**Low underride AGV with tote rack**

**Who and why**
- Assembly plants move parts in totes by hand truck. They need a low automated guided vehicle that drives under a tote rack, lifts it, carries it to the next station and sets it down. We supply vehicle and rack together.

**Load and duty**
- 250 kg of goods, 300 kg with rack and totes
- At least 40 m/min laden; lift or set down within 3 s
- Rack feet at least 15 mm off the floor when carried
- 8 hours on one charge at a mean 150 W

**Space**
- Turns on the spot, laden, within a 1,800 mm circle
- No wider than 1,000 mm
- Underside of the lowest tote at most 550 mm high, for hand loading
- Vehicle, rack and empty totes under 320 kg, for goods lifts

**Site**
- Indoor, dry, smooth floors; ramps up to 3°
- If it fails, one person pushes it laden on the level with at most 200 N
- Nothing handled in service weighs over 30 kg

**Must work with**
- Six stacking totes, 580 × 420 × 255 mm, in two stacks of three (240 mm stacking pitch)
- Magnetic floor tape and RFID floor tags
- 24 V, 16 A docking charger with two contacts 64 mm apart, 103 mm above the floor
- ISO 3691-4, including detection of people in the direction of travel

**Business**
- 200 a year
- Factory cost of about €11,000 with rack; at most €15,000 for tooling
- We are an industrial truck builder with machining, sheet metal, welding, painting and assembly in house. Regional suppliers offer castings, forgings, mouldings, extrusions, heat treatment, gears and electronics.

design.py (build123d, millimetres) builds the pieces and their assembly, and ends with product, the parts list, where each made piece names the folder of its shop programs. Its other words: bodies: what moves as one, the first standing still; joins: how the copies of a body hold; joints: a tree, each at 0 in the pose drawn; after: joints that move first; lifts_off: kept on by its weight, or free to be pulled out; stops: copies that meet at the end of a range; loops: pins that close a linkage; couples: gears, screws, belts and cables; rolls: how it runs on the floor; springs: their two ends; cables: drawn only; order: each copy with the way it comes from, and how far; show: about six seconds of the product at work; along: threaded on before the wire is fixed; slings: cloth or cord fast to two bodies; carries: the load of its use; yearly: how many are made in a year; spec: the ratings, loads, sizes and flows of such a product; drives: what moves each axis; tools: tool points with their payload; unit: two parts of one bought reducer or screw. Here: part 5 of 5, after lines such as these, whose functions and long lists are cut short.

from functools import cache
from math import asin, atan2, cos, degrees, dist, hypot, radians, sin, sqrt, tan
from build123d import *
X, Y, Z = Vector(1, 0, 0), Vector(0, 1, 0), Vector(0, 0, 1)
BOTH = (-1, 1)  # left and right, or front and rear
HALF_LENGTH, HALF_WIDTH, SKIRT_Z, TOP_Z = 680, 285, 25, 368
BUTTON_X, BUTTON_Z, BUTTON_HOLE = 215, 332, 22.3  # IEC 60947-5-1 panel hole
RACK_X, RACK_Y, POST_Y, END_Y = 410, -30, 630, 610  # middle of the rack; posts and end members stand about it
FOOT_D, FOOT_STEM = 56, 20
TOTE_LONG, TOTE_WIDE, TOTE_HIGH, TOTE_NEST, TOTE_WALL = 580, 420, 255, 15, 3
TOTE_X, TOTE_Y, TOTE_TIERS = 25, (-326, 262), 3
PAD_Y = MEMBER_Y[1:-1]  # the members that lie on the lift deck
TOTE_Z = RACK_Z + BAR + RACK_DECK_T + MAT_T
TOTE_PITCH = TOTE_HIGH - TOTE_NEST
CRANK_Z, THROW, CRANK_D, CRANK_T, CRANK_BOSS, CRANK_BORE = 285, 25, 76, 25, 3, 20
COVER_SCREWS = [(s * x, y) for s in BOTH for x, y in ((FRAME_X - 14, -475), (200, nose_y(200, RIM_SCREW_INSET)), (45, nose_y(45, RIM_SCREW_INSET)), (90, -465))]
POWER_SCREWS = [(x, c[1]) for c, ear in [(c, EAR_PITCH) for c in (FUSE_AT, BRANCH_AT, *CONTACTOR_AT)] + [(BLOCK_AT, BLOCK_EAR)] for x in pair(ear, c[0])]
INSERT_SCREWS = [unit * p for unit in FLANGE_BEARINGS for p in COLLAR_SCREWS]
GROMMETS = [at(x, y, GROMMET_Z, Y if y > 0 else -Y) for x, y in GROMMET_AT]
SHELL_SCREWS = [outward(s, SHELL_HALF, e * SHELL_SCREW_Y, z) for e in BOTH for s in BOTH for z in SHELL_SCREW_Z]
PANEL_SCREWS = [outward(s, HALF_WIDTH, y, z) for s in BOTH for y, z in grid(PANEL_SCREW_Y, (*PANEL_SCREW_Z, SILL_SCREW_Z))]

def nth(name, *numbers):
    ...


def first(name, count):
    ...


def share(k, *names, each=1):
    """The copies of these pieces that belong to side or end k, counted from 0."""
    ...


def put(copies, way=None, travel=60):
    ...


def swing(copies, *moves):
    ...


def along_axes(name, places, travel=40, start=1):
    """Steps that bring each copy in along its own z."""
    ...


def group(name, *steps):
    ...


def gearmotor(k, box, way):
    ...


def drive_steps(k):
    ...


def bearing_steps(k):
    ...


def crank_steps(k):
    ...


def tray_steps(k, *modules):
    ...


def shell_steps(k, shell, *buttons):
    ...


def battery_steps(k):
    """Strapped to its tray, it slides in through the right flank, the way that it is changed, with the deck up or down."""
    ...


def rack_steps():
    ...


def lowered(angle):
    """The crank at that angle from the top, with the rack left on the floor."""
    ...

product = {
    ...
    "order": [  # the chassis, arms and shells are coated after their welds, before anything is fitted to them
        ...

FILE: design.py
        *[put(share(k, "Caster plate", "Caster fork", "Caster wheel"), -Z, 140) for k in range(4)], put(first("Caster screw", 16), -Z, 140),
        put(first("Buffer", 2), Z),
        put([*first("Servo driver", 3), "Brake relay-1"], Z, 340), put(first("Driver screw", 8), -Y, 100),
        *drive_steps(0), *drive_steps(1),
        put(["Screen-1", "Screen glass-1"], -X, 100), put(first("Screen screw", 4), X, 20),
        put(["Tag reader-1"], Z, 340), put(first("Reader screw", 2), Z),
        put(first("Battery pad", 4), Z, 240),
        swing(["Tray ledge-1"], -X * 25, Z * 160), put(nth("Tray screw", 1, 2), Y),
        swing(["Power tray-1"], -X * 25, Z * 160), put(nth("Tray screw", 3, 4), -Y), put(first("Ledge screw", 2), Z, 160),
        put(first("Limit switch", 2), Y, 70), put(nth("Switch nut", 1, 3), -Y), put(nth("Switch nut", 2, 4), Y, 30),
        *bearing_steps(0),
        group("torque arm", put(["Torque arm-1"]), put(["Torque bush-1"], -Y)),
        group("lift gearmotor", *gearmotor(2, ["Lift gearbox-1", "Lift worm wheel-1", "Lift worm-1", "Lift pinion-1"], -X), put(["@torque arm"], -Y), put(first("Torque arm screw", 4), -Y)),
        swing(["@lift gearmotor"], X * 35, Y * 10, Z * 200), put(["Torque bolt-1"], -Y),
        group("lift shaft", put(["Lift shaft-1"]), put(["Hub key-3"], Z)), put(["@lift shaft"], Y, 1000),
        *bearing_steps(1), *along_axes("Insert screw", INSERT_SCREWS), put(["Torque nut-1"], Y),
        *crank_steps(0), *crank_steps(1),
        put(["Main fuse-1", "Branch fuses-1", "Distribution block-1", *first("Contactor", 3)], Z, 160), put(first("Switchgear screw", len(POWER_SCREWS)), Z, 160),
        *along_axes("Grommet", GROMMETS, 15),
        put(["Isolator-1", "Isolator knob-1"], -X, 70), put(first("Isolator screw", 4), -X),
        group("deck", put(["Lift deck-1"]), put(first("Guide rod", 4), -Z), put(first("Rod screw", 4), Z), put(first("Hitch pin", 2), Z), put(first("Pin screw", 2), -Z), put(first("Deck pad", len(PAD_Y)), Z),
              put(["Rack sensor-1"], Z), put(["Sensor nut-5"], -Z)),
        # The linear bearings are screwed down with the rods in them, which sets them in line
        group("top", put(["Top plate-1"]), put(["Bellows-1"], Z), put(["@deck"], Z, 200),
              put(first("Linear bearing", 4), -Z, 130), put(first("Flange screw", 16), -Z, 130), put(first("Yoke", 2), -Z, 180), put(first("Yoke screw", 4), Z)),
        put(["@top"], Z, 150), put(first("Top screw", 8), Z, 100),
        # The followers go through the end bulkheads' windows and the yokes' slots into the cranks
        *[put(share(k, "Cam follower"), s * Y, 400) for k, s in enumerate(BOTH)],
        *tray_steps(0, put(first("Module nut", 4), Y), put(["Computer-1"], -Y), put(first("Module screw", 4), -Y)),
        *tray_steps(1, put(nth("Module nut", 5, 6), -Y), put(["DIN rail-1"], Y), put(nth("Module screw", 5, 6), Y), put(["Safety relay-1"], -X, 150), put(["Converter-1"], -X, 80)),
        put(first("Laser scanner", 2), Z), put(first("Scanner screw", 4), -Z),
        group("charger", put(["Charging block-1"]), put(first("Charging contact", 2), Y, 70), put(first("Contact nut", 2), -Y), put(first("Ring lug", 2), -Y), put(nth("Contact nut", 3, 4), -Y)),
        put(["@charger"], -Z, 140), put(first("Charger screw", 2), Z),
        group("tape", put(["Tape bracket-1"]), put(first("Tongue nut", 2), -Z), put(["Tape sensor-1"], -Y), put(first("Tape screw", 2), -Y)), put(["@tape"], -Z, 140), put(first("Tongue screw", 2), Z),
        *shell_steps(0, "Nose shell-1", ("Stop button-1", "Contact block-1", BUTTON_X), ("Mode selector-1", "Contact block-3", -BUTTON_X)),
        *shell_steps(1, "Tail shell-1", ("Stop button-2", "Contact block-2", BUTTON_X), ("Brake release-1", "Contact block-5", -BUTTON_X), ("Charging socket-1", "Socket nut-1", -BUTTON_X)),
        *along_axes("Shell screw", SHELL_SCREWS),
        group("nose cover", put(["Nose cover-1"]), put(["Start button-1", "Buzzer-1", "Antenna-1"], Z), put(["Contact block-4", "Buzzer nut-1", "Antenna nut-1"], -Z)),
        put(["@nose cover"], Z, 120), put(["Tail cover-1"], Z, 120), put(first("Cover screw", 2 * len(COVER_SCREWS)), Z),
        *battery_steps(0), *battery_steps(1),
        put(["Left panel-1", "Sill-1"], -X), put(["Right panel-1", "Sill-2"], X), *along_axes("Panel screw", PANEL_SCREWS),
        group("rack", *rack_steps()), put(["@rack"], Z, 480),
        *[put(nth("Tote", tier, tier + TOTE_TIERS), Z, 200) for tier in range(1, TOTE_TIERS + 1)],
        put(first("Packing", 2), Z, 260), swing(first("Tote card", TOTE_TIERS), Z * 10, -Y * 60), put(["Job tag-1"], Z, 90),
    ],
    "show": [
        {"move": {"roll": 600}, "seconds": 2},
        *[{"move": lowered(angle), "seconds": seconds, "steady": True} for angle, seconds in ((78, 0.7), (105, 0.3), (130, 0.25), (155, 0.25), (180, 0.3))],
        {"light": True, "seconds": 0.4},
        *[{"move": lowered(angle), "seconds": seconds, "steady": True} for angle, seconds in ((155, 0.3), (130, 0.25), (105, 0.25), (78, 0.3), (0, 0.7))],
        {"move": {"roll": 1200}, "seconds": 2},
    ],
    "carries": [{"on": ["Rack deck-1"], "newtons": 2450}],
    "spec": {
        "size": [2 * RACK_X + FOOT_D, 2 * HALF_LENGTH, TOTE_Z + TOTE_TIERS * TOTE_PITCH + TOTE_NEST],
        "grams": 240000,  # my estimate: 190 kg of vehicle, 50 kg of rack and totes
        "volts": 24, "watts": 150, "run_hours": 8,
        "work": [{"drive": "crank", "by": "motor", "out": "lift", "travel": 2 * THROW, "newtons": 2950, "rated": 105000}],
    },
}
